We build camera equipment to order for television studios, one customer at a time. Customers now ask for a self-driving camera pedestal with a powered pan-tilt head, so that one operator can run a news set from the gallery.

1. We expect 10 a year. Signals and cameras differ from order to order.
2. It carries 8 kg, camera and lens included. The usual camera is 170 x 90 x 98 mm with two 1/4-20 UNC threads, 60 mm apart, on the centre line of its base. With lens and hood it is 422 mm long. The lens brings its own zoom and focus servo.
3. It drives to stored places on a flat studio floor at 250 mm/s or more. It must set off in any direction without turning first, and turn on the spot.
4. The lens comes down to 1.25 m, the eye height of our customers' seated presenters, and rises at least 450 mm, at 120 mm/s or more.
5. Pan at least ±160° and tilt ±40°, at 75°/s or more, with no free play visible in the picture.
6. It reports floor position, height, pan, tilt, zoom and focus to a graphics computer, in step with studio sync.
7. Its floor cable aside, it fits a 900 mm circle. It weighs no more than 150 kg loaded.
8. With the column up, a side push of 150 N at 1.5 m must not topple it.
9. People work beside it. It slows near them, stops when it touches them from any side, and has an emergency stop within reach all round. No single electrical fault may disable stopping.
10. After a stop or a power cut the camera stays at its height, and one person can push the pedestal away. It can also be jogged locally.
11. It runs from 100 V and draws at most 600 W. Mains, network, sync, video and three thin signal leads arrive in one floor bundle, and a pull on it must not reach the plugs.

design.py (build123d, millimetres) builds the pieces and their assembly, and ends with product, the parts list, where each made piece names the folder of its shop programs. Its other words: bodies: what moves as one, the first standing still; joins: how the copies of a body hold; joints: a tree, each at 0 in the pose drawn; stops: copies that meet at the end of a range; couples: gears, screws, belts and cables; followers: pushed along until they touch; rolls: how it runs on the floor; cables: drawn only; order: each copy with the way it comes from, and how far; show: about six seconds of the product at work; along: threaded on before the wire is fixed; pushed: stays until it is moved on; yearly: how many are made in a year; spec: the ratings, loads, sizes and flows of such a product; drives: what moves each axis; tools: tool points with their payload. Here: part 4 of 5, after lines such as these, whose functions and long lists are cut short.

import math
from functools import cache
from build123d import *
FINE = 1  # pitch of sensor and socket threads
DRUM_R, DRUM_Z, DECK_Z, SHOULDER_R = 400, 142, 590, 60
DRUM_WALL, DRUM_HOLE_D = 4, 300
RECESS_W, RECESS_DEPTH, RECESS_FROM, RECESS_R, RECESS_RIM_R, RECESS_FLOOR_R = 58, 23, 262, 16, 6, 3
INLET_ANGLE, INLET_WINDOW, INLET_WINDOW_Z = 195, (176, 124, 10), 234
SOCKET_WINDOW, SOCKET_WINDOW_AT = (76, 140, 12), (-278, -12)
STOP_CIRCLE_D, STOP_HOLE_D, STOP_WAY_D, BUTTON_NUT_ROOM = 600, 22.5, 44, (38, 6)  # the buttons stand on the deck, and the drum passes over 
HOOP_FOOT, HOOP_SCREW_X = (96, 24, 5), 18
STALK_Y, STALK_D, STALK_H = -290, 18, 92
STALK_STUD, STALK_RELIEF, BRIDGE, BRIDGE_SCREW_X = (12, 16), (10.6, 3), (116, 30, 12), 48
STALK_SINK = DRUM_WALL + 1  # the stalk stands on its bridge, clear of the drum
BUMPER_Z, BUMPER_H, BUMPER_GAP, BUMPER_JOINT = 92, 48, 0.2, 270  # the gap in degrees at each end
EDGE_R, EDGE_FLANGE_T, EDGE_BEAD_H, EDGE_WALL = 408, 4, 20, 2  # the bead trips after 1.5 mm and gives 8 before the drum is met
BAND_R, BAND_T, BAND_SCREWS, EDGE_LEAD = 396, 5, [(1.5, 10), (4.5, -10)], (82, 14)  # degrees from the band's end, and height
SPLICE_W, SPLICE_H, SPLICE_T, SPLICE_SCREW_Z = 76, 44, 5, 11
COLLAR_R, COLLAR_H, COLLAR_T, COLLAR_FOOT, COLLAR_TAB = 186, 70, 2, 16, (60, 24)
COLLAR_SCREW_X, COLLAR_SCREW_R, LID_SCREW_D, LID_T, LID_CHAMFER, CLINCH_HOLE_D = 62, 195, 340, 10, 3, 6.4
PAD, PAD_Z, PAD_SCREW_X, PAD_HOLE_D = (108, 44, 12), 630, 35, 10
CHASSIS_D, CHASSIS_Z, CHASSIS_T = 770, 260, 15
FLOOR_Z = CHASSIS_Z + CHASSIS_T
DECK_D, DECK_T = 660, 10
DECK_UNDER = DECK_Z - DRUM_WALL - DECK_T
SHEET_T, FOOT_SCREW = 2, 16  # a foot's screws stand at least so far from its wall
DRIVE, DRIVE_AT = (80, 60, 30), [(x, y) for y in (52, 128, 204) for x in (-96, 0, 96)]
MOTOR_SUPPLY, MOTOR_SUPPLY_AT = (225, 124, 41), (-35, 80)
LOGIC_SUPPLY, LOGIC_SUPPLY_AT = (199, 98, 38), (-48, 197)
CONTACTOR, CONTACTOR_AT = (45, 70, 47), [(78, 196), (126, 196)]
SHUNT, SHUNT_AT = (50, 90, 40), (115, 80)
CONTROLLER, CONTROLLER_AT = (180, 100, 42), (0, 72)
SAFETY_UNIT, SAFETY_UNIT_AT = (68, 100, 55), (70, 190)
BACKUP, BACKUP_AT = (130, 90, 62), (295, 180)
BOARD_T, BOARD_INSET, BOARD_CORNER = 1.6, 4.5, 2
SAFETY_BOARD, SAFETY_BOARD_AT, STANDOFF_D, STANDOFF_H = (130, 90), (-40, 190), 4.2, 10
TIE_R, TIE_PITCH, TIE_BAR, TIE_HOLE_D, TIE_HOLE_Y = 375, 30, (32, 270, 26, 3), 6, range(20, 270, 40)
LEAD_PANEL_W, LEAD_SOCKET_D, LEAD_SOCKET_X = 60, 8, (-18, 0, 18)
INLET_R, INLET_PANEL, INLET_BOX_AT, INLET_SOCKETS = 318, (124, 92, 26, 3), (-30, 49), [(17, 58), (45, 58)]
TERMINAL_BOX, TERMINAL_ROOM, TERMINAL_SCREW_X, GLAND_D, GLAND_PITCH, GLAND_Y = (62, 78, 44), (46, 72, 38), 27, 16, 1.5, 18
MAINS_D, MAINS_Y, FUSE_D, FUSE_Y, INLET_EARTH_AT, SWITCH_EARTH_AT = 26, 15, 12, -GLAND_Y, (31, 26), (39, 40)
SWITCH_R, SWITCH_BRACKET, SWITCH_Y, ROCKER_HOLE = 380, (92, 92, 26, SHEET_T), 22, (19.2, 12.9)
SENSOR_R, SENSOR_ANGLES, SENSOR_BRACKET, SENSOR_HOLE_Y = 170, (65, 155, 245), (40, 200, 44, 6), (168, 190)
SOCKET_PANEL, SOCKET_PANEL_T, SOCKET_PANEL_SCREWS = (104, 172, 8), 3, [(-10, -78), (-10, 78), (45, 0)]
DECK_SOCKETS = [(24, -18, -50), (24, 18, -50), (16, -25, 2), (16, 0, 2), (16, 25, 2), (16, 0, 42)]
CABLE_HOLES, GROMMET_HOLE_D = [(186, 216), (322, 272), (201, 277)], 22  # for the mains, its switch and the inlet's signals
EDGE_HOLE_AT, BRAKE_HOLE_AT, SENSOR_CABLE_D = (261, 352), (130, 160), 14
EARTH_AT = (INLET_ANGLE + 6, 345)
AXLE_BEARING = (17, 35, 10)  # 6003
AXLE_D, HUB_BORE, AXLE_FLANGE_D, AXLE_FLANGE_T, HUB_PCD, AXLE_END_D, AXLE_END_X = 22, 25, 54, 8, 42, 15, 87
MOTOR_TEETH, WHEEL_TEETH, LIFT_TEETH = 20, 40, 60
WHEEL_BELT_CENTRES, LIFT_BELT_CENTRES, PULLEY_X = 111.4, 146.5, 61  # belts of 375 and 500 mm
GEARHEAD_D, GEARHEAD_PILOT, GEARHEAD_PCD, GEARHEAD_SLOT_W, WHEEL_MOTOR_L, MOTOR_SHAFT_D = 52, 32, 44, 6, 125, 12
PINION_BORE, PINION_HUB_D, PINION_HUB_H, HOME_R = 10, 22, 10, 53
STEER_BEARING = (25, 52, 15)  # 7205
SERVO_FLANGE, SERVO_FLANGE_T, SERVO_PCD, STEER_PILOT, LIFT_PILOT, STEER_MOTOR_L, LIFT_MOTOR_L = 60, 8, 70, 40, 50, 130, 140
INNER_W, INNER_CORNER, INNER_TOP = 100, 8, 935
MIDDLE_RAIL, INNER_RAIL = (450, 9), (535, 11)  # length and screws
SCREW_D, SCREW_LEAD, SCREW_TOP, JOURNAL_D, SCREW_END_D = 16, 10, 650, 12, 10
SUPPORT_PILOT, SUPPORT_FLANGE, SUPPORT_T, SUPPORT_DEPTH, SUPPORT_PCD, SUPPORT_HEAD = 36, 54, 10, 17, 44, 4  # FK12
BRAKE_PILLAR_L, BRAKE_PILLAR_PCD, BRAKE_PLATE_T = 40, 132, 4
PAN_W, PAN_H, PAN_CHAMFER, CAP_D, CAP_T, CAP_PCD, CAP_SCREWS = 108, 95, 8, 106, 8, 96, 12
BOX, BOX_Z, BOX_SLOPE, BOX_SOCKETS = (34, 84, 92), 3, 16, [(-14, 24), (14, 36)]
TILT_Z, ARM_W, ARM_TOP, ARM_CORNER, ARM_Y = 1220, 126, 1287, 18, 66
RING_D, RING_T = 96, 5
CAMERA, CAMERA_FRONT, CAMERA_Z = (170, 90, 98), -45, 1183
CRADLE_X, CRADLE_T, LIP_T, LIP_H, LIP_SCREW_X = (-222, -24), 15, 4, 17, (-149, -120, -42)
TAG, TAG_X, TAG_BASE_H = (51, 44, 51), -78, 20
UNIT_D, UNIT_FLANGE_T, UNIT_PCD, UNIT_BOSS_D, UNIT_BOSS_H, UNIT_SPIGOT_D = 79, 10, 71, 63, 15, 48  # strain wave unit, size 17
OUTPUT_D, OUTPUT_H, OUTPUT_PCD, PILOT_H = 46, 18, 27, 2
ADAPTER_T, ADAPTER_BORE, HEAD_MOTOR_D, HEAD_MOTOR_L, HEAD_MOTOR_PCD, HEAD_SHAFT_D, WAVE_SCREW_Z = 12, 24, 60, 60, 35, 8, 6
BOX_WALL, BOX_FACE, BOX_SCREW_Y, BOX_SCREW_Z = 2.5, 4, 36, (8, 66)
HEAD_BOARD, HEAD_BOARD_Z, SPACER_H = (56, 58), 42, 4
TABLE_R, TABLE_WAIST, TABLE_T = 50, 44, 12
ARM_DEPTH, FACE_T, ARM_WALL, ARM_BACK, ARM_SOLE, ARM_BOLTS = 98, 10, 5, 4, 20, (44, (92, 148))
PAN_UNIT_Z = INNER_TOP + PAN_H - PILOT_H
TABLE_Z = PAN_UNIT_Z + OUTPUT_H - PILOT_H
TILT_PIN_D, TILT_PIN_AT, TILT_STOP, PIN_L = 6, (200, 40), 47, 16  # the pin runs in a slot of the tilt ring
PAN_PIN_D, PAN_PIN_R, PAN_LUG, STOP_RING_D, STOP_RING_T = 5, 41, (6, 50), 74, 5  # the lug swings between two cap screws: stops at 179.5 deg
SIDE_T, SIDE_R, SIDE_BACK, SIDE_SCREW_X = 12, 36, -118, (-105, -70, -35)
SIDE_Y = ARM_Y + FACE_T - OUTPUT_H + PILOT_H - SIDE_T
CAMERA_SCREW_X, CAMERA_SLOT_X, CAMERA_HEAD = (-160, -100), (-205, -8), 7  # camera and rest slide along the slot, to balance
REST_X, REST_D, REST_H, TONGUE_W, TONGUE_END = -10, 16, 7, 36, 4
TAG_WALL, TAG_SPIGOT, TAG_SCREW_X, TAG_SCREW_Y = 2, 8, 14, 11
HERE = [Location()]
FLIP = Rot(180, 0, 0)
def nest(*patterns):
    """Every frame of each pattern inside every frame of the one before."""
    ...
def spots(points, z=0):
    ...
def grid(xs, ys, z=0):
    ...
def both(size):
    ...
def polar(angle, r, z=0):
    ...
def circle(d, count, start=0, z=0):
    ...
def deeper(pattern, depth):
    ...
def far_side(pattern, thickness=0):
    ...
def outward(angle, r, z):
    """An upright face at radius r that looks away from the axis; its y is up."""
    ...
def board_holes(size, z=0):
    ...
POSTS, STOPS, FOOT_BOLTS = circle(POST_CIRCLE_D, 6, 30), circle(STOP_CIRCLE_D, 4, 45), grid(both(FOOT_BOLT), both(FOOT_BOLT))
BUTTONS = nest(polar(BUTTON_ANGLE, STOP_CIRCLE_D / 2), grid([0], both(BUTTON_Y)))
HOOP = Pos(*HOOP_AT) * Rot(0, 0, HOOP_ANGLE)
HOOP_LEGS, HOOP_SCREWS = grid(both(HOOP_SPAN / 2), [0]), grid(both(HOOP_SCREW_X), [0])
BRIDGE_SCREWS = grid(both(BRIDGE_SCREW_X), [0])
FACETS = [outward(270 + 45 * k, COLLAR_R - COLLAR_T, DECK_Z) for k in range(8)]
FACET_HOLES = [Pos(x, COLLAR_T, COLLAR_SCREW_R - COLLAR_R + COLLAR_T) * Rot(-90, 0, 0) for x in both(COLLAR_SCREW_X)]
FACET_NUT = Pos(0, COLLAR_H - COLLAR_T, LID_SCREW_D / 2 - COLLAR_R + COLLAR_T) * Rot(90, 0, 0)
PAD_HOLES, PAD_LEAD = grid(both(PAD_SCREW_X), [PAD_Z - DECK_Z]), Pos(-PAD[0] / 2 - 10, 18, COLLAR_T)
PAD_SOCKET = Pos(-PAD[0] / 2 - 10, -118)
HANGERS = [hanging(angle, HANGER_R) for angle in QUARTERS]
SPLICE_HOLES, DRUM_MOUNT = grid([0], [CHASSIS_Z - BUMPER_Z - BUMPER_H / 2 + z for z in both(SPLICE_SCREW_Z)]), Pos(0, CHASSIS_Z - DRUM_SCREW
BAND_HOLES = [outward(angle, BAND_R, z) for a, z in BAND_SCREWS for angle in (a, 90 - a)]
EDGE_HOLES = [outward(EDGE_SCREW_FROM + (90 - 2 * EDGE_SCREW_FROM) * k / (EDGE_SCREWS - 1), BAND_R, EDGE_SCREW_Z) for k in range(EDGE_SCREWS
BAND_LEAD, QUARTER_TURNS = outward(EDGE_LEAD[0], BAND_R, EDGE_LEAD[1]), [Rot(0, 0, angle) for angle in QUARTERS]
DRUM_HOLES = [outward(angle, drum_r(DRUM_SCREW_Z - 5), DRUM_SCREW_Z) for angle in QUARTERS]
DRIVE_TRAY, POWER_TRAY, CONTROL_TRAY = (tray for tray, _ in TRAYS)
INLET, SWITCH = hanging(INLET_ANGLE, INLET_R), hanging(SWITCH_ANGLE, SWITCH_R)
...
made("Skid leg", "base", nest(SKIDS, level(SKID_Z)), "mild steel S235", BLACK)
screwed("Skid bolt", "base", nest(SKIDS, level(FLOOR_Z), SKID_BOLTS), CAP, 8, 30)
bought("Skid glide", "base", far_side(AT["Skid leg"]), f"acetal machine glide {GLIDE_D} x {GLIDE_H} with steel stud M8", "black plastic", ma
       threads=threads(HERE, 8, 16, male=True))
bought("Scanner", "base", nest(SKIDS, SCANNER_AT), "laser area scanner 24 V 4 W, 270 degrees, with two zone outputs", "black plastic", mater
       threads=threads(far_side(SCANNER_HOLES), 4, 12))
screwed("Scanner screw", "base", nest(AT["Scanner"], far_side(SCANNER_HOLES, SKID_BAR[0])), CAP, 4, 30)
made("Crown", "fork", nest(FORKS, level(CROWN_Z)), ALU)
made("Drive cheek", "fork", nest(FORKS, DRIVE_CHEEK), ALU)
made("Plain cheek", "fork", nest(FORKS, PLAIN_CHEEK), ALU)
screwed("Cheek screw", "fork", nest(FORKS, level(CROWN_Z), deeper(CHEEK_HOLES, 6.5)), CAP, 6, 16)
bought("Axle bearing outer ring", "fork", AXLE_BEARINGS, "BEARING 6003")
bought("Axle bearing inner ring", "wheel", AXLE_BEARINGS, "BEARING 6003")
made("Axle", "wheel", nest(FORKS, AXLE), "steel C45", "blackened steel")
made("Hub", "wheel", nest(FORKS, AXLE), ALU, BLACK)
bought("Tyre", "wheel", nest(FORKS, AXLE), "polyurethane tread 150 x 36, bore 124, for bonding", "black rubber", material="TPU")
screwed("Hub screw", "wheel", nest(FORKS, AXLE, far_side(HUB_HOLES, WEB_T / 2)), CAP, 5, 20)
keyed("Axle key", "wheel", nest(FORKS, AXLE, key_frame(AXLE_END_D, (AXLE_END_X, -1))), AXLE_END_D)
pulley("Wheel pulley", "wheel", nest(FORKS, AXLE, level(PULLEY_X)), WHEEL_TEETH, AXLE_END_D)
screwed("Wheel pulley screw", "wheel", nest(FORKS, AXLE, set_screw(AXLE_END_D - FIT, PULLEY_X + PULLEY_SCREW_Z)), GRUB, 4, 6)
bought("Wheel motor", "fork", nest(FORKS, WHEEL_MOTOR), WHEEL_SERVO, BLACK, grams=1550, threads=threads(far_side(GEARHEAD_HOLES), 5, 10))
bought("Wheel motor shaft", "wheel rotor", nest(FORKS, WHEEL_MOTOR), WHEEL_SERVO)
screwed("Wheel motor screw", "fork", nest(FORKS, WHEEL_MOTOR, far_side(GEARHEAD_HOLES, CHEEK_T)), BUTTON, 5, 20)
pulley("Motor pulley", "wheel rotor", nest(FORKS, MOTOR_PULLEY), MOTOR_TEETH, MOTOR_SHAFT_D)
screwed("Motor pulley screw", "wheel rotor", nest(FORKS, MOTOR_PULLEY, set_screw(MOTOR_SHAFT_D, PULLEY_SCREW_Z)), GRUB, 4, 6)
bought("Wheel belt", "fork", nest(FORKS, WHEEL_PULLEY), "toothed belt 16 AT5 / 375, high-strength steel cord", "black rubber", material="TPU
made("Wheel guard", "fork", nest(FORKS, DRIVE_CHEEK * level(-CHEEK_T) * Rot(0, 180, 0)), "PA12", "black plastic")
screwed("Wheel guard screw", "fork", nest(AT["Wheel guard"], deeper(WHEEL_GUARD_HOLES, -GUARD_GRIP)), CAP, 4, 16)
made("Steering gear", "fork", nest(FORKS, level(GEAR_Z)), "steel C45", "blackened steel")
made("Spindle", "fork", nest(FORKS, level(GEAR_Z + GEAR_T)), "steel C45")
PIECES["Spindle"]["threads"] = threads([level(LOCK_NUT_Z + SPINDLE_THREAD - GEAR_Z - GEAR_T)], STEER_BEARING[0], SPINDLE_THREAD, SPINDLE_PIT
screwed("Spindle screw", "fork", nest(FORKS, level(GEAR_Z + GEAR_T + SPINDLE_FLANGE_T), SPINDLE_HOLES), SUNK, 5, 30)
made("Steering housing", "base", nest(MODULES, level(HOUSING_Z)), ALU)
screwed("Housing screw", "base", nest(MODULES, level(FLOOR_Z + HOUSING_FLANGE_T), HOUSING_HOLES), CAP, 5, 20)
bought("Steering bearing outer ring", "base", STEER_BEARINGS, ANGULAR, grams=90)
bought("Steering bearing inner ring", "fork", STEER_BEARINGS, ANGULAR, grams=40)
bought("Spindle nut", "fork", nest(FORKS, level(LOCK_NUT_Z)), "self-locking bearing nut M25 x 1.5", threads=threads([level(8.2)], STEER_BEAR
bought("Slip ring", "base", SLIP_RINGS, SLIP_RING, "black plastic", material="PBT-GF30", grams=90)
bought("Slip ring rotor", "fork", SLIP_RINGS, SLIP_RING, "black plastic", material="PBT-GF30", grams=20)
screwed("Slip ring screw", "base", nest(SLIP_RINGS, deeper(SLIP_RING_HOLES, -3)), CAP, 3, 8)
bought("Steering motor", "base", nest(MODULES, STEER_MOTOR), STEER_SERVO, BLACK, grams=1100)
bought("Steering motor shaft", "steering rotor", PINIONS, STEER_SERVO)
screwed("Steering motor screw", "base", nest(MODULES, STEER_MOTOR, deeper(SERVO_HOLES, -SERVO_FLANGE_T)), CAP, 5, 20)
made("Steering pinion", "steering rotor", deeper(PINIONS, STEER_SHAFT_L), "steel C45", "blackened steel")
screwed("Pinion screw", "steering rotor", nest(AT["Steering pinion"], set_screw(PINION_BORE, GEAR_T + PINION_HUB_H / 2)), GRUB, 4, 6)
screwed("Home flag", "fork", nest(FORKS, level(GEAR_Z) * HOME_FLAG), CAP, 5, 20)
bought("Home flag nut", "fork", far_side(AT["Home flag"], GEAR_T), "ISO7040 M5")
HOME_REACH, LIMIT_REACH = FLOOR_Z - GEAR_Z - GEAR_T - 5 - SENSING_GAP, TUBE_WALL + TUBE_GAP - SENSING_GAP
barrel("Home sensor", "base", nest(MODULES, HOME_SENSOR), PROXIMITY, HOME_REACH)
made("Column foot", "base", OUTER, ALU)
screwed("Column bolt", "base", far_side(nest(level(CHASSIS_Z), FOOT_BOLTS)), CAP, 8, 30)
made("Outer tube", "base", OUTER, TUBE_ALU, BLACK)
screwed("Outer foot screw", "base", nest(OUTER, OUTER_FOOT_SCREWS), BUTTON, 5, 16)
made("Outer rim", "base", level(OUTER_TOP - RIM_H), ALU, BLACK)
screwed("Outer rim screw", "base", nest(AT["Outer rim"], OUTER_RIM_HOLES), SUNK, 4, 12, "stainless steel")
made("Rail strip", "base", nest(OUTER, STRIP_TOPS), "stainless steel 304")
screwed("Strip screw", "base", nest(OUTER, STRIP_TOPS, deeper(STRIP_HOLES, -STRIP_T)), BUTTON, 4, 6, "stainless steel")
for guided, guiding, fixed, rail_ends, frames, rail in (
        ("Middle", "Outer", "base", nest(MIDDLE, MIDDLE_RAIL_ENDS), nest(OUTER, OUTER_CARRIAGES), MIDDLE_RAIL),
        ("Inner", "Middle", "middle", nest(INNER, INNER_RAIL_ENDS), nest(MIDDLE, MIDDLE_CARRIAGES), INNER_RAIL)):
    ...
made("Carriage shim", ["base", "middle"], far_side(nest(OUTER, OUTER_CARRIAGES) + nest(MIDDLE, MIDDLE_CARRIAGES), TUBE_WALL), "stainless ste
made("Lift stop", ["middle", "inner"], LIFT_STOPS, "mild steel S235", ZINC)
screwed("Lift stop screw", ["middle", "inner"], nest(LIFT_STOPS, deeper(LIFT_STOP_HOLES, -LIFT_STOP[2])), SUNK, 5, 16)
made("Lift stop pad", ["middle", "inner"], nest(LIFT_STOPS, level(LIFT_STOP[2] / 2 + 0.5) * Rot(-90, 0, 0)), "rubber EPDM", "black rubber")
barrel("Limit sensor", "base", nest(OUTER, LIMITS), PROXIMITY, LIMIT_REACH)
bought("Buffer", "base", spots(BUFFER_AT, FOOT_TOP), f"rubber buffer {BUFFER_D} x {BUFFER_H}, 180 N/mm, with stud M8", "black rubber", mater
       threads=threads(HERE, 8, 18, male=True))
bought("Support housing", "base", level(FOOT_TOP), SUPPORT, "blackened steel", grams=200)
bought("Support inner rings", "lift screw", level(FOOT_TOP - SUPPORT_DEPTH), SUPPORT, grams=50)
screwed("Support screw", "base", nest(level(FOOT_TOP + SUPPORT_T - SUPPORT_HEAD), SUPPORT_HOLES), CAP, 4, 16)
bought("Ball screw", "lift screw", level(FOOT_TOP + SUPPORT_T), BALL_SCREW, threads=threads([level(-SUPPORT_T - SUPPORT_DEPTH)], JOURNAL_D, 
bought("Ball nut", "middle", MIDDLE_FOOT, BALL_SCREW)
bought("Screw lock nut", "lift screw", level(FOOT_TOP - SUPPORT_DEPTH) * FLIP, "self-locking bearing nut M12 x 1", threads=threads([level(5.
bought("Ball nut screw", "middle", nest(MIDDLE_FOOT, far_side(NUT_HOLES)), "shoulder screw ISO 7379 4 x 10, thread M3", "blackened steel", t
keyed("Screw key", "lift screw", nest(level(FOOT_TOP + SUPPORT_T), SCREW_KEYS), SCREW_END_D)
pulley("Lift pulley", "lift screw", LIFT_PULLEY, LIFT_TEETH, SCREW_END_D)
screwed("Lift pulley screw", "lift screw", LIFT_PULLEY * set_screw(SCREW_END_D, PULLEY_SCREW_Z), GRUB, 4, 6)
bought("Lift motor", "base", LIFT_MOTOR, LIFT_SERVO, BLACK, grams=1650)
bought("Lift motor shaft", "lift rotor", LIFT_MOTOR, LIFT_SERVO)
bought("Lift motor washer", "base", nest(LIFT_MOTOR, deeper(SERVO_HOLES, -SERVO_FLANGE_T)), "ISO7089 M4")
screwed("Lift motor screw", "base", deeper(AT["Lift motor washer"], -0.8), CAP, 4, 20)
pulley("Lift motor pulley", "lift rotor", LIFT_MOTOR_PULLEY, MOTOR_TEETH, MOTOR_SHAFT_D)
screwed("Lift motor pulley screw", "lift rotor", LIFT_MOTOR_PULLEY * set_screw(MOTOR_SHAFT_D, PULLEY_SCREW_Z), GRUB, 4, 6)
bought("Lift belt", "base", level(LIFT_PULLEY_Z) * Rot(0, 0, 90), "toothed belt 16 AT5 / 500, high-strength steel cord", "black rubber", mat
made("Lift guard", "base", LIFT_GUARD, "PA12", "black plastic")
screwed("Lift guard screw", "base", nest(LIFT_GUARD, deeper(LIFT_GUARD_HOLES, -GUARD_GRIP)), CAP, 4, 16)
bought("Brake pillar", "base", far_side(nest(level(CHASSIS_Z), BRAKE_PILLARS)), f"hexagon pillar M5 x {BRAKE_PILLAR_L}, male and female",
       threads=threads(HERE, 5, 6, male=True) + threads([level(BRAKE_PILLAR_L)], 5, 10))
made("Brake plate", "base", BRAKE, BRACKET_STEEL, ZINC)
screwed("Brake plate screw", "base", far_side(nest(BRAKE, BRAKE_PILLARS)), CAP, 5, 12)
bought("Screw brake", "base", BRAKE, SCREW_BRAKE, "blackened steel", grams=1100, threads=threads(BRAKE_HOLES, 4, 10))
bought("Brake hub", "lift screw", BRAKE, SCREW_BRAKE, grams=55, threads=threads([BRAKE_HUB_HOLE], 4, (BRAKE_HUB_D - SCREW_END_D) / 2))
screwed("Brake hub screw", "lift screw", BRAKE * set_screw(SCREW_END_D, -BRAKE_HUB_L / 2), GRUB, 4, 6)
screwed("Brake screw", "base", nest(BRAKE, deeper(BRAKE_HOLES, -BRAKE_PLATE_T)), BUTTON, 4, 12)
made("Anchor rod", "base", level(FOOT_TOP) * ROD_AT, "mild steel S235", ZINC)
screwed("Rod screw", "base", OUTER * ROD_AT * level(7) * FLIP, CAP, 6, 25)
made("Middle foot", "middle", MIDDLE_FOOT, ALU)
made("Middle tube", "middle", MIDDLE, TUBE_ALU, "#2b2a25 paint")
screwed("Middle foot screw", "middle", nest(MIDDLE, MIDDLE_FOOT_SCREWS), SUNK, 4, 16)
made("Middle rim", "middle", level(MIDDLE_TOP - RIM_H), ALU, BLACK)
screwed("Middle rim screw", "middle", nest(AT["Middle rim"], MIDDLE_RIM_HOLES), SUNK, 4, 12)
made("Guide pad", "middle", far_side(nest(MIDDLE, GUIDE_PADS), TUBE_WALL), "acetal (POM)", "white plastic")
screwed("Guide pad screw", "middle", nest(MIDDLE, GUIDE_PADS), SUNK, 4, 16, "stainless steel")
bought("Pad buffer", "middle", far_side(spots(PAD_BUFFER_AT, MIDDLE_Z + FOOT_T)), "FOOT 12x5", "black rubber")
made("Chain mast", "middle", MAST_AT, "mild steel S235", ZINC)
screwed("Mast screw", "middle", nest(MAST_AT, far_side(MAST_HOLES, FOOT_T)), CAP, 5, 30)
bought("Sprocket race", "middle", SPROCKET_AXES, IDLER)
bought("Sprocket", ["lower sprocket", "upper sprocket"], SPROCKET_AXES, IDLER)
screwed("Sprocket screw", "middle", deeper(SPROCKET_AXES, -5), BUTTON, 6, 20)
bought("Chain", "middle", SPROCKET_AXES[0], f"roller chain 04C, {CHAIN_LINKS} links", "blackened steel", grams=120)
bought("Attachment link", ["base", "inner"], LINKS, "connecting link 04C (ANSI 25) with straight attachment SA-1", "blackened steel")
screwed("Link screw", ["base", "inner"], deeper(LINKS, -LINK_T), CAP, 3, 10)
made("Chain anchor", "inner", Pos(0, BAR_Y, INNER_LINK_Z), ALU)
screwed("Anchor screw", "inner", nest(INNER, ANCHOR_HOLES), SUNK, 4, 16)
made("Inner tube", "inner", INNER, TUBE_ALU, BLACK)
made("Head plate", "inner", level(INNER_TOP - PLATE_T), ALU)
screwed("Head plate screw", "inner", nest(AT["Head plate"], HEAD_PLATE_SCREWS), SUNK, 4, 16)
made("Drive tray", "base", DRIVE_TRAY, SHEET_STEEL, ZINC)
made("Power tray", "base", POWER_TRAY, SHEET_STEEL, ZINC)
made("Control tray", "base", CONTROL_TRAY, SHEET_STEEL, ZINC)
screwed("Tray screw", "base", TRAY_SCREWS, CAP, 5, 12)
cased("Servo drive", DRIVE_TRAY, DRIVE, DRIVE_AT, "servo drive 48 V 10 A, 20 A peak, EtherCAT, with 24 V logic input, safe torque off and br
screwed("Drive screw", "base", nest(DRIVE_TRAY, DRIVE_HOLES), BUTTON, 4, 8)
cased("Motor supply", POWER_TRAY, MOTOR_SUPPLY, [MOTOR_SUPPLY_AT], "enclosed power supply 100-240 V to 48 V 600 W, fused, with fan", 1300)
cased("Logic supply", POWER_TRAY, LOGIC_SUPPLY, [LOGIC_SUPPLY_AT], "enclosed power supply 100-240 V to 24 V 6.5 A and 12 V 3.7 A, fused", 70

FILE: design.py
cased("Contactor", POWER_TRAY, CONTACTOR, CONTACTOR_AT, "safety contactor 48 V 25 A with mirror contact, coil 24 V", 450, "grey plastic")
cased("Shunt regulator", POWER_TRAY, SHUNT, [SHUNT_AT], "shunt regulator 54 V with precharge circuit and braking resistor, 50 W", 250)
screwed("Supply screw", "base", nest(POWER_TRAY, POWER_HOLES), BUTTON, 4, 6)
cased("Motion controller", CONTROL_TRAY, CONTROLLER, [CONTROLLER_AT], "motion controller 24 V 15 W with Ethernet, EtherCAT, USB and genlock", 1100, BLACK)
cased("Safety controller", CONTROL_TRAY, SAFETY_UNIT, [SAFETY_UNIT_AT],
      "safety controller 24 V 5 W, two channels, with monitored reset, contactor feedback and delayed force-guided outputs 4 A", 450, "yellow plastic")
cased("Backup battery", BACKUP_SEAT, BACKUP, [(0, 0)], "DC backup unit 24 V 5 A with sealed lead battery 1.3 Ah, charger and fuse", 1500, BLACK)
screwed("Backup screw", "base", BACKUP_SCREWS, BUTTON, 4, 20)
screwed("Controller screw", "base", nest(CONTROL_TRAY, CONTROL_HOLES), BUTTON, 4, 8)
bought("Standoff", "base", nest(CONTROL_TRAY, far_side(STANDOFF_HOLES)), f"STANDOFF M3x{STANDOFF_H}")
made("Safety board", "base", CONTROL_TRAY * Pos(*SAFETY_BOARD_AT, SHEET_T - STANDOFF_H) * Rot(0, 180, 0), "FR4", "green plastic")
screwed("Safety board screw", "base", nest(AT["Safety board"], board_holes(SAFETY_BOARD, BOARD_T)), BUTTON, 3, 6)
grommet("Chassis grommet", "base", nest(level(FLOOR_Z), WIRE_HOLES), GROMMET_HOLE_D, CHASSIS_T)
made("Tie bar", "base", TIE_BARS, SHEET_ALU)

made("Lead panel", "base", LEAD_PANEL, SHEET_ALU, BLACK)
screwed("Tie bar screw", "base", TIE_SCREWS, CAP, 5, 12)
EARTH_LUG = "serrated ring terminal M5 for the earth wire"
bought("Earth lug", "base", polar(*EARTH_AT, FLOOR_Z), EARTH_LUG, "brass", material="copper")
screwed("Earth screw", "base", polar(*EARTH_AT, FLOOR_Z + 1), CAP, 5, 12)
made("Hanger", "base", HANGERS, BRACKET_STEEL, BLACK)
made("Inlet panel", "base", INLET, SHEET_STEEL, "blackened steel")  # black zinc, which carries the earth to the socket's shell
made("Switch bracket", "base", SWITCH, SHEET_ALU, "#74737f paint")
made("Sensor bracket", "base", SENSORS, BRACKET_STEEL, BLACK)
made("Gear shield", "base", GEAR_SHIELD, SHEET_ALU, BLACK)
screwed("Bracket screw", "base", BRACKET_SCREWS, CAP, 5, 12)
screwed("Hanger screw", "base", HANGER_SCREWS, CAP, 6, 20)
grommet("Sensor grommet", "base", nest(level(FLOOR_Z), SMALL_WIRE_HOLES), SENSOR_CABLE_D, CHASSIS_T)
PANEL_EARTHS = [INLET * Pos(*INLET_EARTH_AT), SWITCH * Pos(*SWITCH_EARTH_AT)]
screwed("Panel earth screw", "base", far_side(PANEL_EARTHS), BUTTON, 5, 12)
bought("Panel earth lug", "base", [at * level(panel[3]) for at, panel in zip(PANEL_EARTHS, (INLET_PANEL, SWITCH_BRACKET))], EARTH_LUG, "brass", material="copper")
bought("Panel earth nut", "base", deeper(AT["Panel earth lug"], -1), "ISO7040 M5")
bought("Fuse holder", "base", INLET * INLET_BOX * Pos(0, FUSE_Y) * FLIP, "touch-proof panel fuse holder with fuse 5 x 20, T 10 A 250 V", "black plastic", material="PA6 V0",
       threads=threads(HERE, FUSE_D, 10, FINE, True))
panel_nut("Fuse nut", "base", AT["Fuse holder"], FUSE_D, INLET_PANEL[3])
made("Terminal box", "base", [INLET * INLET_BOX * level(INLET_PANEL[3]), SWITCH * SWITCH_BOX * level(SWITCH_BRACKET[3])], ALU)
PIECES["Terminal box"]["threads"] = threads(GLAND_HOLES, GLAND_D, TERMINAL_BOX[2] - TERMINAL_ROOM[2], GLAND_PITCH)
screwed("Terminal box screw", "base", nest([INLET * INLET_BOX, SWITCH * SWITCH_BOX], far_side(TERMINAL_HOLES)), BUTTON, 4, 12)
bought("Gland", "base", nest(AT["Terminal box"], GLAND_HOLES), f"GLAND M{GLAND_D}", "grey plastic")
bought("Main switch", "base", SWITCH * Pos(0, SWITCH_Y) * FLIP, "snap-in rocker switch, two poles, 250 V 10 A", "black plastic", material="PA6 V0")
bought("Floor sensor", "base", SENSORS, "optical contrast sensor 24 V", "black plastic", material="ABS", grams=40, threads=threads(grid([0], SENSOR_HOLE_Y), 4, 8))
screwed("Floor sensor screw", "base", nest(SENSORS, grid([0], SENSOR_HOLE_Y, SENSOR_BRACKET[3])), BUTTON, 4, 12)
bought("Rubber mount", "base", nest(HANGERS, far_side([DRUM_MOUNT])), f"rubber mount 16 x {MOUNT_L}, 40 Shore A, stud and thread M5",
       "black rubber", material="rubber NR", threads=threads(HERE, 5, 6, male=True) + threads([level(MOUNT_L)], 5, 7))
bought("Splice spacer", "base", nest(HANGERS, far_side(SPLICE_HOLES)), f"steel spacer 12 x 5.3 x {SPLICE_SPACER_L}", ZINC)
screwed("Splice screw", "base", deeper(AT["Splice spacer"], -SPLICE_SPACER_L - SPLICE_T), SUNK, 5, 20)

# Sockets and plugs of the base
SOCKET_PANEL_AT = Pos(*SOCKET_WINDOW_AT, DECK_UNDER - SOCKET_PANEL_T)
made("Socket panel", "base", SOCKET_PANEL_AT, SHEET_ALU, BLACK)
screwed("Socket panel screw", "base", nest(SOCKET_PANEL_AT, far_side(spots(SOCKET_PANEL_SCREWS))), BUTTON, 4, 10)
for size, label, keying in ((16, "signal", "keyings A to D"), (24, "power", "keyings A and B")):
    socket_and_plug(f"Deck {label}", "base", nest(SOCKET_PANEL_AT, [Pos(x, y, SOCKET_PANEL_T) for d, x, y in DECK_SOCKETS if d == size]), size, keying, SOCKET_PANEL_T)
socket_and_plug("Inlet signal", "base", nest(INLET, far_side(spots(INLET_SOCKETS))), 16, "keyings E and F", INLET_PANEL[3], "black plastic")
socket_and_plug("Inlet power", "base", INLET * INLET_BOX * Pos(0, MAINS_Y) * FLIP, MAINS_D, "mains keying", INLET_PANEL[3], "black plastic", "250 V 16 A with leading earth pin")
socket_and_plug("Lead", "base", nest(LEAD_PANEL, far_side(LEAD_SOCKETS)), LEAD_SOCKET_D, "keyings A to C", TIE_BAR[3], "black plastic", "30 V 2 A")
bought("Cable eye", "base", EYE, "eye bolt DIN 580 M8", "stainless steel", threads=threads(HERE, 8, 13, male=True))
BUNDLE_AT, BUNDLE_CLAMP = polar(INLET_ANGLE, 427, 267), (36, 28, 30)
bought("Bundle clamp", "base", BUNDLE_AT * level(-22), "rubber-lined strain relief clamp for a 28 mm bundle, with steel lanyard, 1 kN", "black plastic", material="PA6-GF30")

# Drum, bumper and collar
DECK, DECK_TOP, BUMPER = level(DECK_Z), level(DECK_UNDER + DECK_T), level(BUMPER_Z + BUMPER_H / 2)
BANDS, BUTTON_NUTS = nest(BUMPER, QUARTER_TURNS), level(DECK_UNDER + BUTTON_NUT_ROOM[1])
STOP_BUTTON, JOG_PAD = "emergency stop button, 22 mm, mushroom 40, pull to release", "USB game pad 5 V"
PAD_AT = FACETS[0] * Pos(0, PAD_Z - DECK_Z, COLLAR_T)
PAD_FACE = PAD_AT * level(PAD[2])
made("Drum", "base", level(DRUM_Z), "ABS V0", "#6f6e7c paint")
screwed("Drum screw", "base", DRUM_HOLES, BUTTON, 5, 10)
bought("Stop base", "base", nest(DECK, STOPS), STOP_BUTTON, "black plastic", material="PA6-GF30", threads=threads([level(-DRUM_WALL)], 22, 16, 1.5, True))
bought("Stop head", "base", nest(DECK, STOPS), STOP_BUTTON, "#f0481e plastic", material="PA6")
bought("Stop contacts", "base", nest(BUTTON_NUTS, STOPS), "contact block with fixing nut M22, two break contacts, 24 V 3 A", "grey plastic",
       material="PA6", grams=40, threads=threads(HERE, 22, 13, 1.5))
for button, place, colour in zip(("Reset", "Release"), BUTTONS, ("blue", "black")):
    bought(f"{button} button", "base", DECK_TOP * place, f"push button, 22 mm, flush, {colour}", f"{colour} plastic", material="PA6", threads=threads(HERE, 22, 16, 1.5, True))
bought("Button contacts", "base", nest(BUTTON_NUTS, BUTTONS), "contact block with fixing nut M22, one make contact, 24 V 3 A", "grey plastic",
       material="PA6", grams=40, threads=threads(HERE, 22, 13, 1.5))
made("Hoop", "base", DECK * HOOP, BRACKET_STEEL, BLACK)
made("Hoop foot", "base", DECK * HOOP, BRACKET_STEEL, BLACK)
screwed("Hoop leg screw", "base", nest(DECK * HOOP, far_side(HOOP_LEGS)), SUNK, 6, 16)
screwed("Hoop foot screw", "base", nest(DECK * HOOP, deeper(HOOP_SCREWS, -HOOP_FOOT[2])), BUTTON, 5, 16)
barrel("Pad plug", "base", DECK_TOP * PAD_SOCKET, "round plug with socket M8, four poles", DECK_T)
made("Stalk", "base", Pos(0, STALK_Y, DECK_Z - RECESS_DEPTH - STALK_SINK), ALU, BLACK)
made("Stalk bridge", "base", deeper(AT["Stalk"], BRIDGE[2] / 2), "mild steel S235", ZINC)
PIECES["Stalk"]["threads"] = threads([level(-STALK_RELIEF[1])], STALK_STUD[0], STALK_STUD[1] - STALK_RELIEF[1], FINE, True)
PIECES["Stalk bridge"]["threads"] = threads([level(BRIDGE[2] / 2)], STALK_STUD[0], BRIDGE[2], FINE)
bought("Bridge spacer", "base", nest(AT["Stalk bridge"], level(BRIDGE[2] / 2), BRIDGE_SCREWS), f"steel spacer 12 x 6.4 x {BRIDGE_SPACER_L}", ZINC)
screwed("Bridge screw", "base", deeper(AT["Bridge spacer"], -BRIDGE_SPACER_L - DECK_T), SUNK, 6, 35)
made("Splice", "base", BANDS, SHEET_ALU, BLACK)
made("Bumper band", "base", BANDS, SHEET_ALU, BLACK)
screwed("Band screw", "base", nest(BANDS, BAND_HOLES), SUNK, 4, 10)
bought("Safety edge", "base", BUMPER, f"pressure-sensitive safety edge {BUMPER_H} x {EDGE_R - BAND_R} with fixing flange, 2500 long, four wires, 24 V, trips at 25 N after 1.5 mm",
       "#2e2f30 rubber", material="rubber EPDM")
screwed("Edge screw", "base", nest(BANDS, deeper(EDGE_HOLES, -EDGE_FLANGE_T)), BUTTON, 4, 8, "stainless steel")
made("Pad facet", "base", FACETS[0], SHEET_ALU, GLOSS_BLACK)
made("Collar facet", "base", FACETS[1:], SHEET_ALU, GLOSS_BLACK)
grommet("Pad grommet", "base", FACETS[0] * PAD_LEAD, PAD_HOLE_D, COLLAR_T)
bought("Clinch nut", "base", nest(FACETS, FACET_NUT), "CLINCH M5")
screwed("Collar screw", "base", nest(FACETS, FACET_HOLES), BUTTON, 4, 12, "stainless steel")
made("Collar lid", "base", level(DECK_Z + COLLAR_H), ALU, GLOSS_BLACK)
screwed("Lid screw", "base", nest(AT["Collar lid"], circle(LID_SCREW_D, 8, z=LID_T)), BUTTON, 5, 16, "stainless steel")
bought("Pad case", "base", PAD_AT, JOG_PAD, "black plastic", material="ABS", grams=70, threads=threads(far_side(grid(both(PAD_SCREW_X), [0])), 3, 7))
bought("Pad face", "base", PAD_FACE * level(-1), JOG_PAD, "#b9b8c8 plastic", material="ABS")
bought("Cross key", "base", PAD_FACE * Pos(-36, -5), JOG_PAD, "black plastic", material="ABS")
bought("Round key", "base", nest(PAD_FACE, grid((23, 38), (-9, 7))), JOG_PAD, "black plastic", material="ABS")
bought("Bar key", "base", PAD_FACE * Pos(-3, -11), JOG_PAD, "black plastic", material="ABS")
screwed("Pad screw", "base", nest(FACETS[0], far_side(PAD_HOLES)), BUTTON, 3, 8)

# Head
PAN = level(INNER_TOP)
UNITS = [level(PAN_UNIT_Z), ARM_FRONT * level(-FACE_T)]
ADAPTERS, HEAD_MOTORS = deeper(UNITS, UNIT_FLANGE_T), far_side(UNITS, -HEAD_MOTOR_Z)
STATORS, ROTORS, OUTPUTS = ["inner", "yoke"], ["pan rotor", "tilt rotor"], ["yoke", "cradle"]
STRAIN_WAVE = "strain wave gear unit, size 17, 100:1, with crossed roller bearing and seal"
HEAD_SERVO = "flat brushless servo motor 60 mm, 48 V 80 W, 0.2 N m, with 0.4 N m brake and 17-bit multi-turn absolute encoder"
SIDE, CRADLE = Pos(0, SIDE_Y, TILT_Z) * Rot(90, 0, 0), level(CRADLE_Z)
MOUNT = Pos(CAMERA_FRONT, 0, TILT_Z)
LENS, TAG_BASE = MOUNT * Rot(0, 90, 0), MOUNT * CAMERA_TAG
ZOOM_LENS = "broadcast zoom lens, B4 bayonet, with servo drive unit 12 V for zoom and focus"

made("Pan housing", "inner", PAN, ALU, BLACK)
screwed("Head bolt", "inner", nest(AT["Head plate"], far_side(SEAT_HOLES)), CAP, 8, 30)
socket_and_plug("Pan", "inner", nest(PAN, PAN_SOCKET_SEATS), 16, "keyings G and H")
bought("Board spacer", "inner", nest(PAN, PAN_RIGHT, Pos(0, HEAD_BOARD_Z), board_holes(HEAD_BOARD)), "nylon spacer 6 x 3.2 x 4", "white plastic", material="PA6")
made("Head board", "inner", PAN * PAN_RIGHT * Pos(0, HEAD_BOARD_Z, SPACER_H), "FR4", "green plastic")
screwed("Head board screw", "inner", deeper(AT["Board spacer"], -SPACER_H - BOARD_T), BUTTON, 3, 12)
made("Plug box", "inner", PAN * PAN_RIGHT, "PA12", "#4b4a45 paint")
screwed("Box screw", "inner", nest(PAN, PAN_RIGHT, deeper(BOX_HOLES, -10)), CAP, 3, 16)
socket_and_plug("Box", "inner", nest(PAN, PAN_RIGHT, spots(BOX_SOCKETS, BOX[0])), 16, "keyings J and K", BOX_FACE)
made("Pan cap", "inner", level(INNER_TOP + PAN_H), ALU, BLACK)
screwed("Cap screw", "inner", nest(AT["Pan cap"], deeper(CAP_HOLES, -CAP_T)), CAP, 4, 16, "stainless steel")
made("Stop ring", "stop ring", level(INNER_TOP + PAN_H + CAP_T), BRACKET_STEEL, "blackened steel")
bought("Circular spline", STATORS, UNITS, STRAIN_WAVE, "blackened steel", grams=400)
bought("Flexspline", OUTPUTS, UNITS, STRAIN_WAVE, grams=220, threads=threads(deeper(OUTPUT_HOLES, -OUTPUT_H), 5, 10))
bought("Wave generator", ROTORS, UNITS, STRAIN_WAVE, grams=60, threads=threads([outward(0, 9, -UNIT_FLANGE_T - WAVE_SCREW_Z)], 3, 5))
screwed("Wave generator screw", ROTORS, nest(ADAPTERS, outward(0, HEAD_FLAT + 5, -WAVE_SCREW_Z)), GRUB, 3, 5)
made("Motor adapter", STATORS, ADAPTERS, ALU)
screwed("Unit screw", STATORS, nest(ADAPTERS, far_side(UNIT_HOLES, ADAPTER_T)), CAP, 4, 30)
bought("Head motor", STATORS, HEAD_MOTORS, HEAD_SERVO, "aluminium", grams=600, threads=threads(far_side(HEAD_MOTOR_HOLES), 3, 7.5))
bought("Head motor shaft", ROTORS, HEAD_MOTORS, HEAD_SERVO)
screwed("Head motor screw", STATORS, nest(ADAPTERS, deeper(HEAD_MOTOR_HOLES, PILOT_H)), SUNK, 3, 16)
screwed("Output screw", OUTPUTS, nest(UNITS, deeper(OUTPUT_HOLES, PILOT_H + 5.5 - OUTPUT_H - TABLE_T)), CAP, 5, 12)
made("Pan table", "yoke", level(TABLE_Z), ALU, BLACK)
bought("Pan pin", "yoke", level(TABLE_Z + TABLE_T - 1 - PIN_L) * PAN_PIN, f"ISO2338 {PAN_PIN_D}x{PIN_L}")
made("Tilt arm", "yoke", ARM_FRONT, ALU, BLACK)
screwed("Arm bolt", "yoke", nest(level(TABLE_Z + 6.5), far_side(ARM_BOLT_HOLES)), CAP, 6, 16)
bought("Arm gland", "yoke", ARM_LEADS, f"GLAND M{GLAND_D}", "black plastic")
bought("Arm gland nut", "yoke", far_side(ARM_LEADS, ARM_BACK), f"gland lock nut M{GLAND_D} x {GLAND_PITCH}", BRIGHT, material="brass C360",
       threads=threads([level(PANEL_NUT_H)], GLAND_D, PANEL_NUT_H, GLAND_PITCH))
made("Arm face", "yoke", ARM_FRONT, ALU, BLACK)
screwed("Arm face screw", "yoke", nest(ARM_FRONT, ARM_HOLES), SUNK, 4, 20, "stainless steel")
socket_and_plug("Arm", "yoke", nest(ARM_FRONT, ARM_SOCKETS), 16, "keyings L and M", finish="black plastic")
made("Tilt ring", "yoke", ARM_FRONT, ALU, "aluminium")
screwed("Ring screw", "yoke", nest(ARM_FRONT, deeper(RING_HOLES, -RING_T)), SUNK, 3, 12, "stainless steel")
made("Cradle side", "cradle", SIDE, ALU, BLACK)
bought("Tilt pin", "cradle", SIDE * TILT_PIN * level(-1 - PIN_L), f"ISO2338 {TILT_PIN_D}x{PIN_L}")
made("Cradle plate", "cradle", CRADLE, ALU, BLACK)
screwed("Side screw", "cradle", nest(CRADLE, deeper(SIDE_HOLES, 5.5 - SIDE_T)), CAP, 5, 20)
made("Cradle lip", "cradle", Pos(0, -CAMERA[1] / 2, CRADLE_Z) * Rot(90, 0, 0), SHEET_ALU, BLACK)
screwed("Lip screw", "cradle", nest(CRADLE, deeper(LIP_HOLES, -LIP_T)), BUTTON, 4, 12, "stainless steel")
bought("Camera", "cradle", MOUNT, "HD box camera 12 V 20 W, B4 bayonet", "#8e8c98 paint", material=ALU, grams=1600,
       threads=threads(CAMERA_HOLES, CAMERA_THREAD, CAMERA_THREAD_DEPTH, 1.27) + threads(nest(CAMERA_TAG, TAG_HOLES), 3, 8)
       + threads([Rot(0, 90, 0) * level(MOUNT_H)], MOUNT_D, MOUNT_H, FINE, True) + threads(deeper(CAMERA_SOCKETS, -8), 10, 8, 0.75, True))
bought("Camera screw", "cradle", nest(MOUNT, deeper(CAMERA_HOLES, CAMERA_HEAD - CRADLE_T)), "socket cap screw 1/4-20 UNC x 1/2",
       threads=threads(HERE, CAMERA_THREAD, CAMERA_SCREW_L, 1.27, True))
bought("Lens rest", "cradle", Pos(REST_X, 0, CAMERA_Z), f"rubber pad {REST_D} x {REST_H} with a steel bush M6", "black rubber", material="rubber NR",
       threads=threads([level(REST_H)], 6, REST_H))
screwed("Rest screw", "cradle", far_side(AT["Lens rest"], CRADLE_T - CAMERA_HEAD), CAP, 6, 12)
bought("Camera plug", "cradle", nest(MOUNT, CAMERA_SOCKETS), "keyed round cable plug M10 x 0.75", BRIGHT, material="brass C360", grams=18, threads=threads([level(8)], 10, 7, 0.75))

bought("Lens barrel", "cradle", LENS, ZOOM_LENS, BLACK, material=ALU, grams=800)
bought("Lock ring", "cradle", LENS, ZOOM_LENS, BLACK, material=ALU, threads=threads([level(MOUNT_H + 3)], MOUNT_D, MOUNT_H + 2, FINE))
bought("Lens glass", "cradle", LENS * level(FOCUS_RING[3] + 10), ZOOM_LENS, "clear", material="glass")
bought("Lens hood", "cradle", LENS * level(HOOD_Z), ZOOM_LENS, "#262626 rubber", material="ABS", grams=100)
bought("Lens drive", "cradle", LENS, ZOOM_LENS, "#2c2c2c plastic", material="ABS", grams=400)
bought("Zoom ring", "zoom ring", LENS, ZOOM_LENS, "black rubber", material=ALU, grams=60)
bought("Focus ring", "focus ring", LENS, ZOOM_LENS, "black rubber", material=ALU, grams=120)
made("Tag base", "cradle", TAG_BASE, ALU, "#8e8c98 paint")
screwed("Tag screw", "cradle", nest(TAG_BASE, deeper(TAG_HOLES, -(TAG_BASE_H + TAG_SPIGOT) / 2)), CAP, 3, 20)
barrel("Tally lamp", "cradle", TAG_BASE * level(TAG_BASE_H + TAG_SPIGOT), "LED lamp M8, 12 V 20 mA", 6, "red plastic")
barrel("Tally plug", "cradle", TAG_BASE * TAG_SOCKET, "round plug with socket M8, two poles", 8)
made("Tag", "cradle", TAG_BASE * level(TAG_BASE_H), "PA12", "white plastic")
screwed("Tag fixing screw", "cradle", nest(AT["Tag"], TAG_FIXING), BUTTON, 3, 6, "stainless steel")
bought("Pad lead tie", "base", Pos(-150, -214, DECK_Z + 12) * Rot(0, 90, 0), "hook-and-loop cable tie", "#f5791c plastic", material="PA6")
bought("Loop tie", "base", [Pos(-533, -78, 308), BUNDLE_AT * level(12)], "hook-and-loop cable tie", "#f5791c plastic", material="PA6")
MARKER = (7, 4.6, 22)
MARKERS = [TAG_BASE * TAG_SOCKET * level(PROXIMITY_L + 18), Pos(54, -62, 1110) * Rot(0, -90, 0)]  # on the tally lead and the lens lead
bought("Marker sleeve", "cradle", MARKERS, "cable marker sleeve", "white plastic", material="PVC")


def screws(name):
    return [at * make_screw(*SCREW_SIZE[name]) for at in AT[name]]


if __name__ == "__main__":
    assembly = Compound(children=[
        *[at * make_chassis() for at in AT["Chassis"]],  # Chassis
        *[at * make_post() for at in AT["Post"]],  # Post
        *screws("Post bolt"),  # Post bolt
        *[at * make_deck() for at in AT["Deck"]],  # Deck
        *screws("Deck screw"),  # Deck screw
        *[at * make_skid_leg() for at in AT["Skid leg"]],  # Skid leg
        *screws("Skid bolt"),  # Skid bolt
        *[at * make_glide() for at in AT["Skid glide"]],  # Skid glide
        *[at * make_scanner() for at in AT["Scanner"]],  # Scanner
        *screws("Scanner screw"),  # Scanner screw
        *[at * make_crown() for at in AT["Crown"]],  # Crown
        *[at * make_drive_cheek() for at in AT["Drive cheek"]],  # Drive cheek
        *[at * make_plain_cheek() for at in AT["Plain cheek"]],  # Plain cheek
        *screws("Cheek screw"),  # Cheek screw
        *[at * make_outer_ring(*AXLE_BEARING) for at in AT["Axle bearing outer ring"]],  # Axle bearing outer ring
        *[at * make_inner_ring(*AXLE_BEARING) for at in AT["Axle bearing inner ring"]],  # Axle bearing inner ring
        *[at * make_axle() for at in AT["Axle"]],  # Axle
        *[at * make_hub() for at in AT["Hub"]],  # Hub
        *[at * make_tyre() for at in AT["Tyre"]],  # Tyre
        *screws("Hub screw"),  # Hub screw
        *[at * make_key(AXLE_END_D) for at in AT["Axle key"]],  # Axle key
        *[at * make_pulley(WHEEL_TEETH, AXLE_END_D) for at in AT["Wheel pulley"]],  # Wheel pulley
        *screws("Wheel pulley screw"),  # Wheel pulley screw
        *[at * make_wheel_motor() for at in AT["Wheel motor"]],  # Wheel motor
        *[at * make_motor_shaft(MOTOR_SHAFT_D, WHEEL_SHAFT_L) for at in AT["Wheel motor shaft"]],  # Wheel motor shaft
        *screws("Wheel motor screw"),  # Wheel motor screw
        *[at * make_pulley(MOTOR_TEETH, MOTOR_SHAFT_D) for at in AT["Motor pulley"]],  # Motor pulley
        *screws("Motor pulley screw"),  # Motor pulley screw
        *[at * make_belt(WHEEL_TEETH, WHEEL_BELT_CENTRES) for at in AT["Wheel belt"]],  # Wheel belt
        *[at * make_wheel_guard() for at in AT["Wheel guard"]],  # Wheel guard
        *screws("Wheel guard screw"),  # Wheel guard screw
        *[at * make_steering_gear() for at in AT["Steering gear"]],  # Steering gear
        *[at * make_spindle() for at in AT["Spindle"]],  # Spindle
        *screws("Spindle screw"),  # Spindle screw
        *[at * make_steering_housing() for at in AT["Steering housing"]],  # Steering housing
        *screws("Housing screw"),  # Housing screw
        *[at * make_outer_ring(*STEER_BEARING) for at in AT["Steering bearing outer ring"]],  # Steering bearing outer ring
        *[at * make_inner_ring(*STEER_BEARING) for at in AT["Steering bearing inner ring"]],  # Steering bearing inner ring
        *[at * make_lock_nut(STEER_BEARING[0], 38, 8.2) for at in AT["Spindle nut"]],  # Spindle nut
        *[at * make_slip_ring() for at in AT["Slip ring"]],  # Slip ring
        *[at * make_slip_ring_rotor() for at in AT["Slip ring rotor"]],  # Slip ring rotor
        *screws("Slip ring screw"),  # Slip ring screw
        *[at * make_flange_servo(STEER_PILOT, PINION_BORE, 44, STEER_MOTOR_L) for at in AT["Steering motor"]],  # Steering motor
        *[at * make_motor_shaft(PINION_BORE, STEER_SHAFT_L) for at in AT["Steering motor shaft"]],  # Steering motor shaft
        *screws("Steering motor screw"),  # Steering motor screw
        *[at * make_steering_pinion() for at in AT["Steering pinion"]],  # Steering pinion
        *screws("Pinion screw"),  # Pinion screw
        *screws("Home flag"),  # Home flag
        *[at * make_stop_nut() for at in AT["Home flag nut"]],  # Home flag nut
        *[at * make_threaded_barrel(HOME_REACH, PROXIMITY_L) for at in AT["Home sensor"]],  # Home sensor
        *[at * make_column_foot() for at in AT["Column foot"]],  # Column foot
        *screws("Column bolt"),  # Column bolt
        *[at * make_outer_tube() for at in AT["Outer tube"]],  # Outer tube
        *screws("Outer foot screw"),  # Outer foot screw
        *[at * make_outer_rim() for at in AT["Outer rim"]],  # Outer rim
        *screws("Outer rim screw"),  # Outer rim screw
        *[at * make_rail_strip() for at in AT["Rail strip"]],  # Rail strip
        *screws("Strip screw"),  # Strip screw
        *[at * make_rail(*MIDDLE_RAIL) for at in AT["Middle rail"]],  # Middle rail
        *screws("Middle rail screw"),  # Middle rail screw
        *[at * make_carriage() for at in AT["Outer carriage"]],  # Outer carriage
        *screws("Outer carriage screw"),  # Outer carriage screw
        *[at * make_rail(*INNER_RAIL) for at in AT["Inner rail"]],  # Inner rail
        *screws("Inner rail screw"),  # Inner rail screw
        *[at * make_carriage() for at in AT["Middle carriage"]],  # Middle carriage
        *screws("Middle carriage screw"),  # Middle carriage screw
        *[at * make_carriage_shim() for at in AT["Carriage shim"]],  # Carriage shim
        *[at * make_lift_stop() for at in AT["Lift stop"]],  # Lift stop
        *screws("Lift stop screw"),  # Lift stop screw
        *[at * make_lift_stop_pad() for at in AT["Lift stop pad"]],  # Lift stop pad
        *[at * make_threaded_barrel(LIMIT_REACH, PROXIMITY_L) for at in AT["Limit sensor"]],  # Limit sensor
        *[at * make_buffer() for at in AT["Buffer"]],  # Buffer
        *[at * make_support_housing() for at in AT["Support housing"]],  # Support housing
        *[at * make_sleeve(22, JOURNAL_D, SUPPORT_DEPTH + SUPPORT_T) for at in AT["Support inner rings"]],  # Support inner rings
        *screws("Support screw"),  # Support screw
        *[at * make_ball_screw() for at in AT["Ball screw"]],  # Ball screw
        *[at * make_ball_nut() for at in AT["Ball nut"]],  # Ball nut
        *[at * make_lock_nut(JOURNAL_D, 22, 5.4) for at in AT["Screw lock nut"]],  # Screw lock nut
        *[at * make_shoulder_screw() for at in AT["Ball nut screw"]],  # Ball nut screw
        *[at * make_key(SCREW_END_D) for at in AT["Screw key"]],  # Screw key
        *[at * make_pulley(LIFT_TEETH, SCREW_END_D) for at in AT["Lift pulley"]],  # Lift pulley
        *screws("Lift pulley screw"),  # Lift pulley screw
        *[at * make_flange_servo(LIFT_PILOT, MOTOR_SHAFT_D, 56, LIFT_MOTOR_L) for at in AT["Lift motor"]],  # Lift motor
        *[at * make_motor_shaft(MOTOR_SHAFT_D, LIFT_SHAFT_L) for at in AT["Lift motor shaft"]],  # Lift motor shaft
        *[at * make_sleeve(9, 4.3, 0.8) for at in AT["Lift motor washer"]],  # Lift motor washer
        *screws("Lift motor screw"),  # Lift motor screw
        *[at * make_pulley(MOTOR_TEETH, MOTOR_SHAFT_D) for at in AT["Lift motor pulley"]],  # Lift motor pulley
        *screws("Lift motor pulley screw"),  # Lift motor pulley screw
        *[at * make_belt(LIFT_TEETH, LIFT_BELT_CENTRES) for at in AT["Lift belt"]],  # Lift belt
        *[at * make_lift_guard() for at in AT["Lift guard"]],  # Lift guard
        *screws("Lift guard screw"),  # Lift guard screw
        *[at * make_pillar(BRAKE_PILLAR_L) for at in AT["Brake pillar"]],  # Brake pillar
        *[at * make_brake_plate() for at in AT["Brake plate"]],  # Brake plate
        *screws("Brake plate screw"),  # Brake plate screw
        *[at * make_screw_brake() for at in AT["Screw brake"]],  # Screw brake
        *[at * make_brake_hub() for at in AT["Brake hub"]],  # Brake hub
        *screws("Brake hub screw"),  # Brake hub screw
        *screws("Brake screw"),  # Brake screw
        *[at * make_anchor_rod() for at in AT["Anchor rod"]],  # Anchor rod
        *screws("Rod screw"),  # Rod screw
        *[at * make_middle_foot() for at in AT["Middle foot"]],  # Middle foot
        *[at * make_middle_tube() for at in AT["Middle tube"]],  # Middle tube
        *screws("Middle foot screw"),  # Middle foot screw
        *[at * make_middle_rim() for at in AT["Middle rim"]],  # Middle rim
        *screws("Middle rim screw"),  # Middle rim screw
        *[at * make_guide_pad() for at in AT["Guide pad"]],  # Guide pad
        *screws("Guide pad screw"),  # Guide pad screw
        *[at * make_pad_buffer() for at in AT["Pad buffer"]],  # Pad buffer
        *[at * make_chain_mast() for at in AT["Chain mast"]],  # Chain mast
        *screws("Mast screw"),  # Mast screw
        *[at * make_sprocket_race() for at in AT["Sprocket race"]],  # Sprocket race
        *[at * make_sprocket() for at in AT["Sprocket"]],  # Sprocket
        *screws("Sprocket screw"),  # Sprocket screw
        *[at * make_chain() for at in AT["Chain"]],  # Chain
        *[at * make_attachment_link() for at in AT["Attachment link"]],  # Attachment link
        *screws("Link screw"),  # Link screw
        *[at * make_chain_anchor() for at in AT["Chain anchor"]],  # Chain anchor
        *screws("Anchor screw"),  # Anchor screw
        *[at * make_inner_tube() for at in AT["Inner tube"]],  # Inner tube
        *[at * make_head_plate() for at in AT["Head plate"]],  # Head plate
        *screws("Head plate screw"),  # Head plate screw
        *[at * make_drive_tray() for at in AT["Drive tray"]],  # Drive tray
        *[at * make_power_tray() for at in AT["Power tray"]],  # Power tray
        *[at * make_control_tray() for at in AT["Control tray"]],  # Control tray
        *screws("Tray screw"),  # Tray screw

        *[at * make_unit(DRIVE) for at in AT["Servo drive"]],  # Servo drive
        *screws("Drive screw"),  # Drive screw
        *[at * make_unit(MOTOR_SUPPLY) for at in AT["Motor supply"]],  # Motor supply
        *[at * make_unit(LOGIC_SUPPLY) for at in AT["Logic supply"]],  # Logic supply
        *[at * make_unit(CONTACTOR) for at in AT["Contactor"]],  # Contactor
        *[at * make_unit(SHUNT) for at in AT["Shunt regulator"]],  # Shunt regulator
        *screws("Supply screw"),  # Supply screw
        *[at * make_unit(CONTROLLER) for at in AT["Motion controller"]],  # Motion controller
        *[at * make_unit(SAFETY_UNIT) for at in AT["Safety controller"]],  # Safety controller
        *[at * make_unit(BACKUP) for at in AT["Backup battery"]],  # Backup battery
        *screws("Backup screw"),  # Backup screw
        *screws("Controller screw"),  # Controller screw
        *[at * make_sleeve(STANDOFF_D, 3, STANDOFF_H) for at in AT["Standoff"]],  # Standoff
        *[at * make_safety_board() for at in AT["Safety board"]],  # Safety board
        *screws("Safety board screw"),  # Safety board screw
        *[at * make_grommet(GROMMET_HOLE_D, CHASSIS_T) for at in AT["Chassis grommet"]],  # Chassis grommet
        *[at * make_tie_bar() for at in AT["Tie bar"]],  # Tie bar
        *[at * make_lead_panel() for at in AT["Lead panel"]],  # Lead panel
        *screws("Tie bar screw"),  # Tie bar screw
        *[at * make_sleeve(12, 5.3, 1) for at in AT["Earth lug"]],  # Earth lug
        *screws("Earth screw"),  # Earth screw
        *[at * make_hanger() for at in AT["Hanger"]],  # Hanger
        *[at * make_inlet_panel() for at in AT["Inlet panel"]],  # Inlet panel
        *[at * make_switch_bracket() for at in AT["Switch bracket"]],  # Switch bracket
        *[at * make_sensor_bracket() for at in AT["Sensor bracket"]],  # Sensor bracket
        *[at * make_gear_shield() for at in AT["Gear shield"]],  # Gear shield
        *screws("Bracket screw"),  # Bracket screw
        *screws("Hanger screw"),  # Hanger screw
        *[at * make_grommet(SENSOR_CABLE_D, CHASSIS_T) for at in AT["Sensor grommet"]],  # Sensor grommet
        *screws("Panel earth screw"),  # Panel earth screw
        *[at * make_sleeve(12, 5.3, 1) for at in AT["Panel earth lug"]],  # Panel earth lug
        *[at * make_stop_nut() for at in AT["Panel earth nut"]],  # Panel earth nut
        *[at * make_fuse_holder() for at in AT["Fuse holder"]],  # Fuse holder
        *[at * make_panel_nut(FUSE_D) for at in AT["Fuse nut"]],  # Fuse nut
        *[at * make_terminal_box() for at in AT["Terminal box"]],  # Terminal box
        *screws("Terminal box screw"),  # Terminal box screw
        *[at * make_gland() for at in AT["Gland"]],  # Gland
        *[at * make_main_switch() for at in AT["Main switch"]],  # Main switch
        *[at * make_floor_sensor() for at in AT["Floor sensor"]],  # Floor sensor
        *screws("Floor sensor screw"),  # Floor sensor screw
        *[at * make_rubber_mount() for at in AT["Rubber mount"]],  # Rubber mount
        *[at * make_sleeve(12, 5.3, SPLICE_SPACER_L) for at in AT["Splice spacer"]],  # Splice spacer
        *screws("Splice screw"),  # Splice screw
        *[at * make_socket_panel() for at in AT["Socket panel"]],  # Socket panel
        *screws("Socket panel screw"),  # Socket panel screw
        *[at * make_socket(16) for at in AT["Deck signal socket"]],  # Deck signal socket
        *[at * make_plug(16) for at in AT["Deck signal plug"]],  # Deck signal plug
        *[at * make_panel_nut(16) for at in AT["Deck signal socket nut"]],  # Deck signal socket nut
        *[at * make_socket(16) for at in AT["Inlet signal socket"]],  # Inlet signal socket
        *[at * make_plug(16) for at in AT["Inlet signal plug"]],  # Inlet signal plug
        *[at * make_panel_nut(16) for at in AT["Inlet signal socket nut"]],  # Inlet signal socket nut
        *[at * make_socket(24) for at in AT["Deck power socket"]],  # Deck power socket
        *[at * make_plug(24) for at in AT["Deck power plug"]],  # Deck power plug
        *[at * make_panel_nut(24) for at in AT["Deck power socket nut"]],  # Deck power socket nut
        *[at * make_socket(MAINS_D) for at in AT["Inlet power socket"]],  # Inlet power socket
        *[at * make_plug(MAINS_D) for at in AT["Inlet power plug"]],  # Inlet power plug
        *[at * make_panel_nut(MAINS_D) for at in AT["Inlet power socket nut"]],  # Inlet power socket nut
        *[at * make_socket(LEAD_SOCKET_D) for at in AT["Lead socket"]],  # Lead socket
        *[at * make_lead_plug() for at in AT["Lead plug"]],  # Lead plug
        *[at * make_panel_nut(LEAD_SOCKET_D) for at in AT["Lead socket nut"]],  # Lead socket nut
        *[at * make_cable_eye() for at in AT["Cable eye"]],  # Cable eye
        *[at * make_sleeve(*BUNDLE_CLAMP) for at in AT["Bundle clamp"]],  # Bundle clamp
        *[at * make_drum() for at in AT["Drum"]],  # Drum
        *screws("Drum screw"),  # Drum screw
        *[at * make_stop_base() for at in AT["Stop base"]],  # Stop base
        *[at * make_stop_head() for at in AT["Stop head"]],  # Stop head
        *[at * make_stop_block() for at in AT["Stop contacts"]],  # Stop contacts
        *[at * make_push_button() for at in AT["Reset button"]],  # Reset button
        *[at * make_push_button() for at in AT["Release button"]],  # Release button
        *[at * make_stop_block() for at in AT["Button contacts"]],  # Button contacts
        *[at * make_hoop() for at in AT["Hoop"]],  # Hoop
        *[at * make_hoop_foot() for at in AT["Hoop foot"]],  # Hoop foot
        *screws("Hoop leg screw"),  # Hoop leg screw
        *screws("Hoop foot screw"),  # Hoop foot screw
        *[at * make_threaded_barrel(DECK_T, PAD_PLUG_L, 10) for at in AT["Pad plug"]],  # Pad plug
        *[at * make_stalk() for at in AT["Stalk"]],  # Stalk
        *[at * make_stalk_bridge() for at in AT["Stalk bridge"]],  # Stalk bridge
        *[at * make_sleeve(12, 6.4, BRIDGE_SPACER_L) for at in AT["Bridge spacer"]],  # Bridge spacer
        *screws("Bridge screw"),  # Bridge screw
        *[at * make_splice() for at in AT["Splice"]],  # Splice
        *[at * make_bumper_band() for at in AT["Bumper band"]],  # Bumper band
        *screws("Band screw"),  # Band screw
        *[at * make_safety_edge() for at in AT["Safety edge"]],  # Safety edge
        *screws("Edge screw"),  # Edge screw
        *[at * make_pad_facet() for at in AT["Pad facet"]],  # Pad facet
        *[at * make_collar_facet() for at in AT["Collar facet"]],  # Collar facet
        *[at * make_grommet(PAD_HOLE_D, COLLAR_T) for at in AT["Pad grommet"]],  # Pad grommet
        *[at * make_clinch_nut() for at in AT["Clinch nut"]],  # Clinch nut
        *screws("Collar screw"),  # Collar screw
        *[at * make_collar_lid() for at in AT["Collar lid"]],  # Collar lid
        *screws("Lid screw"),  # Lid screw
        *[at * make_pad_case() for at in AT["Pad case"]],  # Pad case
        *[at * make_pad_face() for at in AT["Pad face"]],  # Pad face
        *[at * make_cross_key() for at in AT["Cross key"]],  # Cross key
        *[at * make_round_key() for at in AT["Round key"]],  # Round key
        *[at * make_bar_key() for at in AT["Bar key"]],  # Bar key
        *screws("Pad screw"),  # Pad screw
        *[at * make_pan_housing() for at in AT["Pan housing"]],  # Pan housing
        *screws("Head bolt"),  # Head bolt
        *[at * make_flange_socket() for at in AT["Pan socket"]],  # Pan socket
        *screws("Pan socket screw"),  # Pan socket screw
        *[at * make_plug(16) for at in AT["Pan plug"]],  # Pan plug
        *[at * make_sleeve(6, 3.2, SPACER_H) for at in AT["Board spacer"]],  # Board spacer
        *[at * make_head_board() for at in AT["Head board"]],  # Head board
        *screws("Head board screw"),  # Head board screw
        *[at * make_plug_box() for at in AT["Plug box"]],  # Plug box
        *screws("Box screw"),  # Box screw
        *[at * make_socket(16) for at in AT["Box socket"]],  # Box socket
        *[at * make_plug(16) for at in AT["Box plug"]],  # Box plug
        *[at * make_panel_nut(16) for at in AT["Box socket nut"]],  # Box socket nut
        *[at * make_pan_cap() for at in AT["Pan cap"]],  # Pan cap
        *screws("Cap screw"),  # Cap screw
        *[at * make_stop_ring() for at in AT["Stop ring"]],  # Stop ring
        *[at * make_circular_spline() for at in AT["Circular spline"]],  # Circular spline
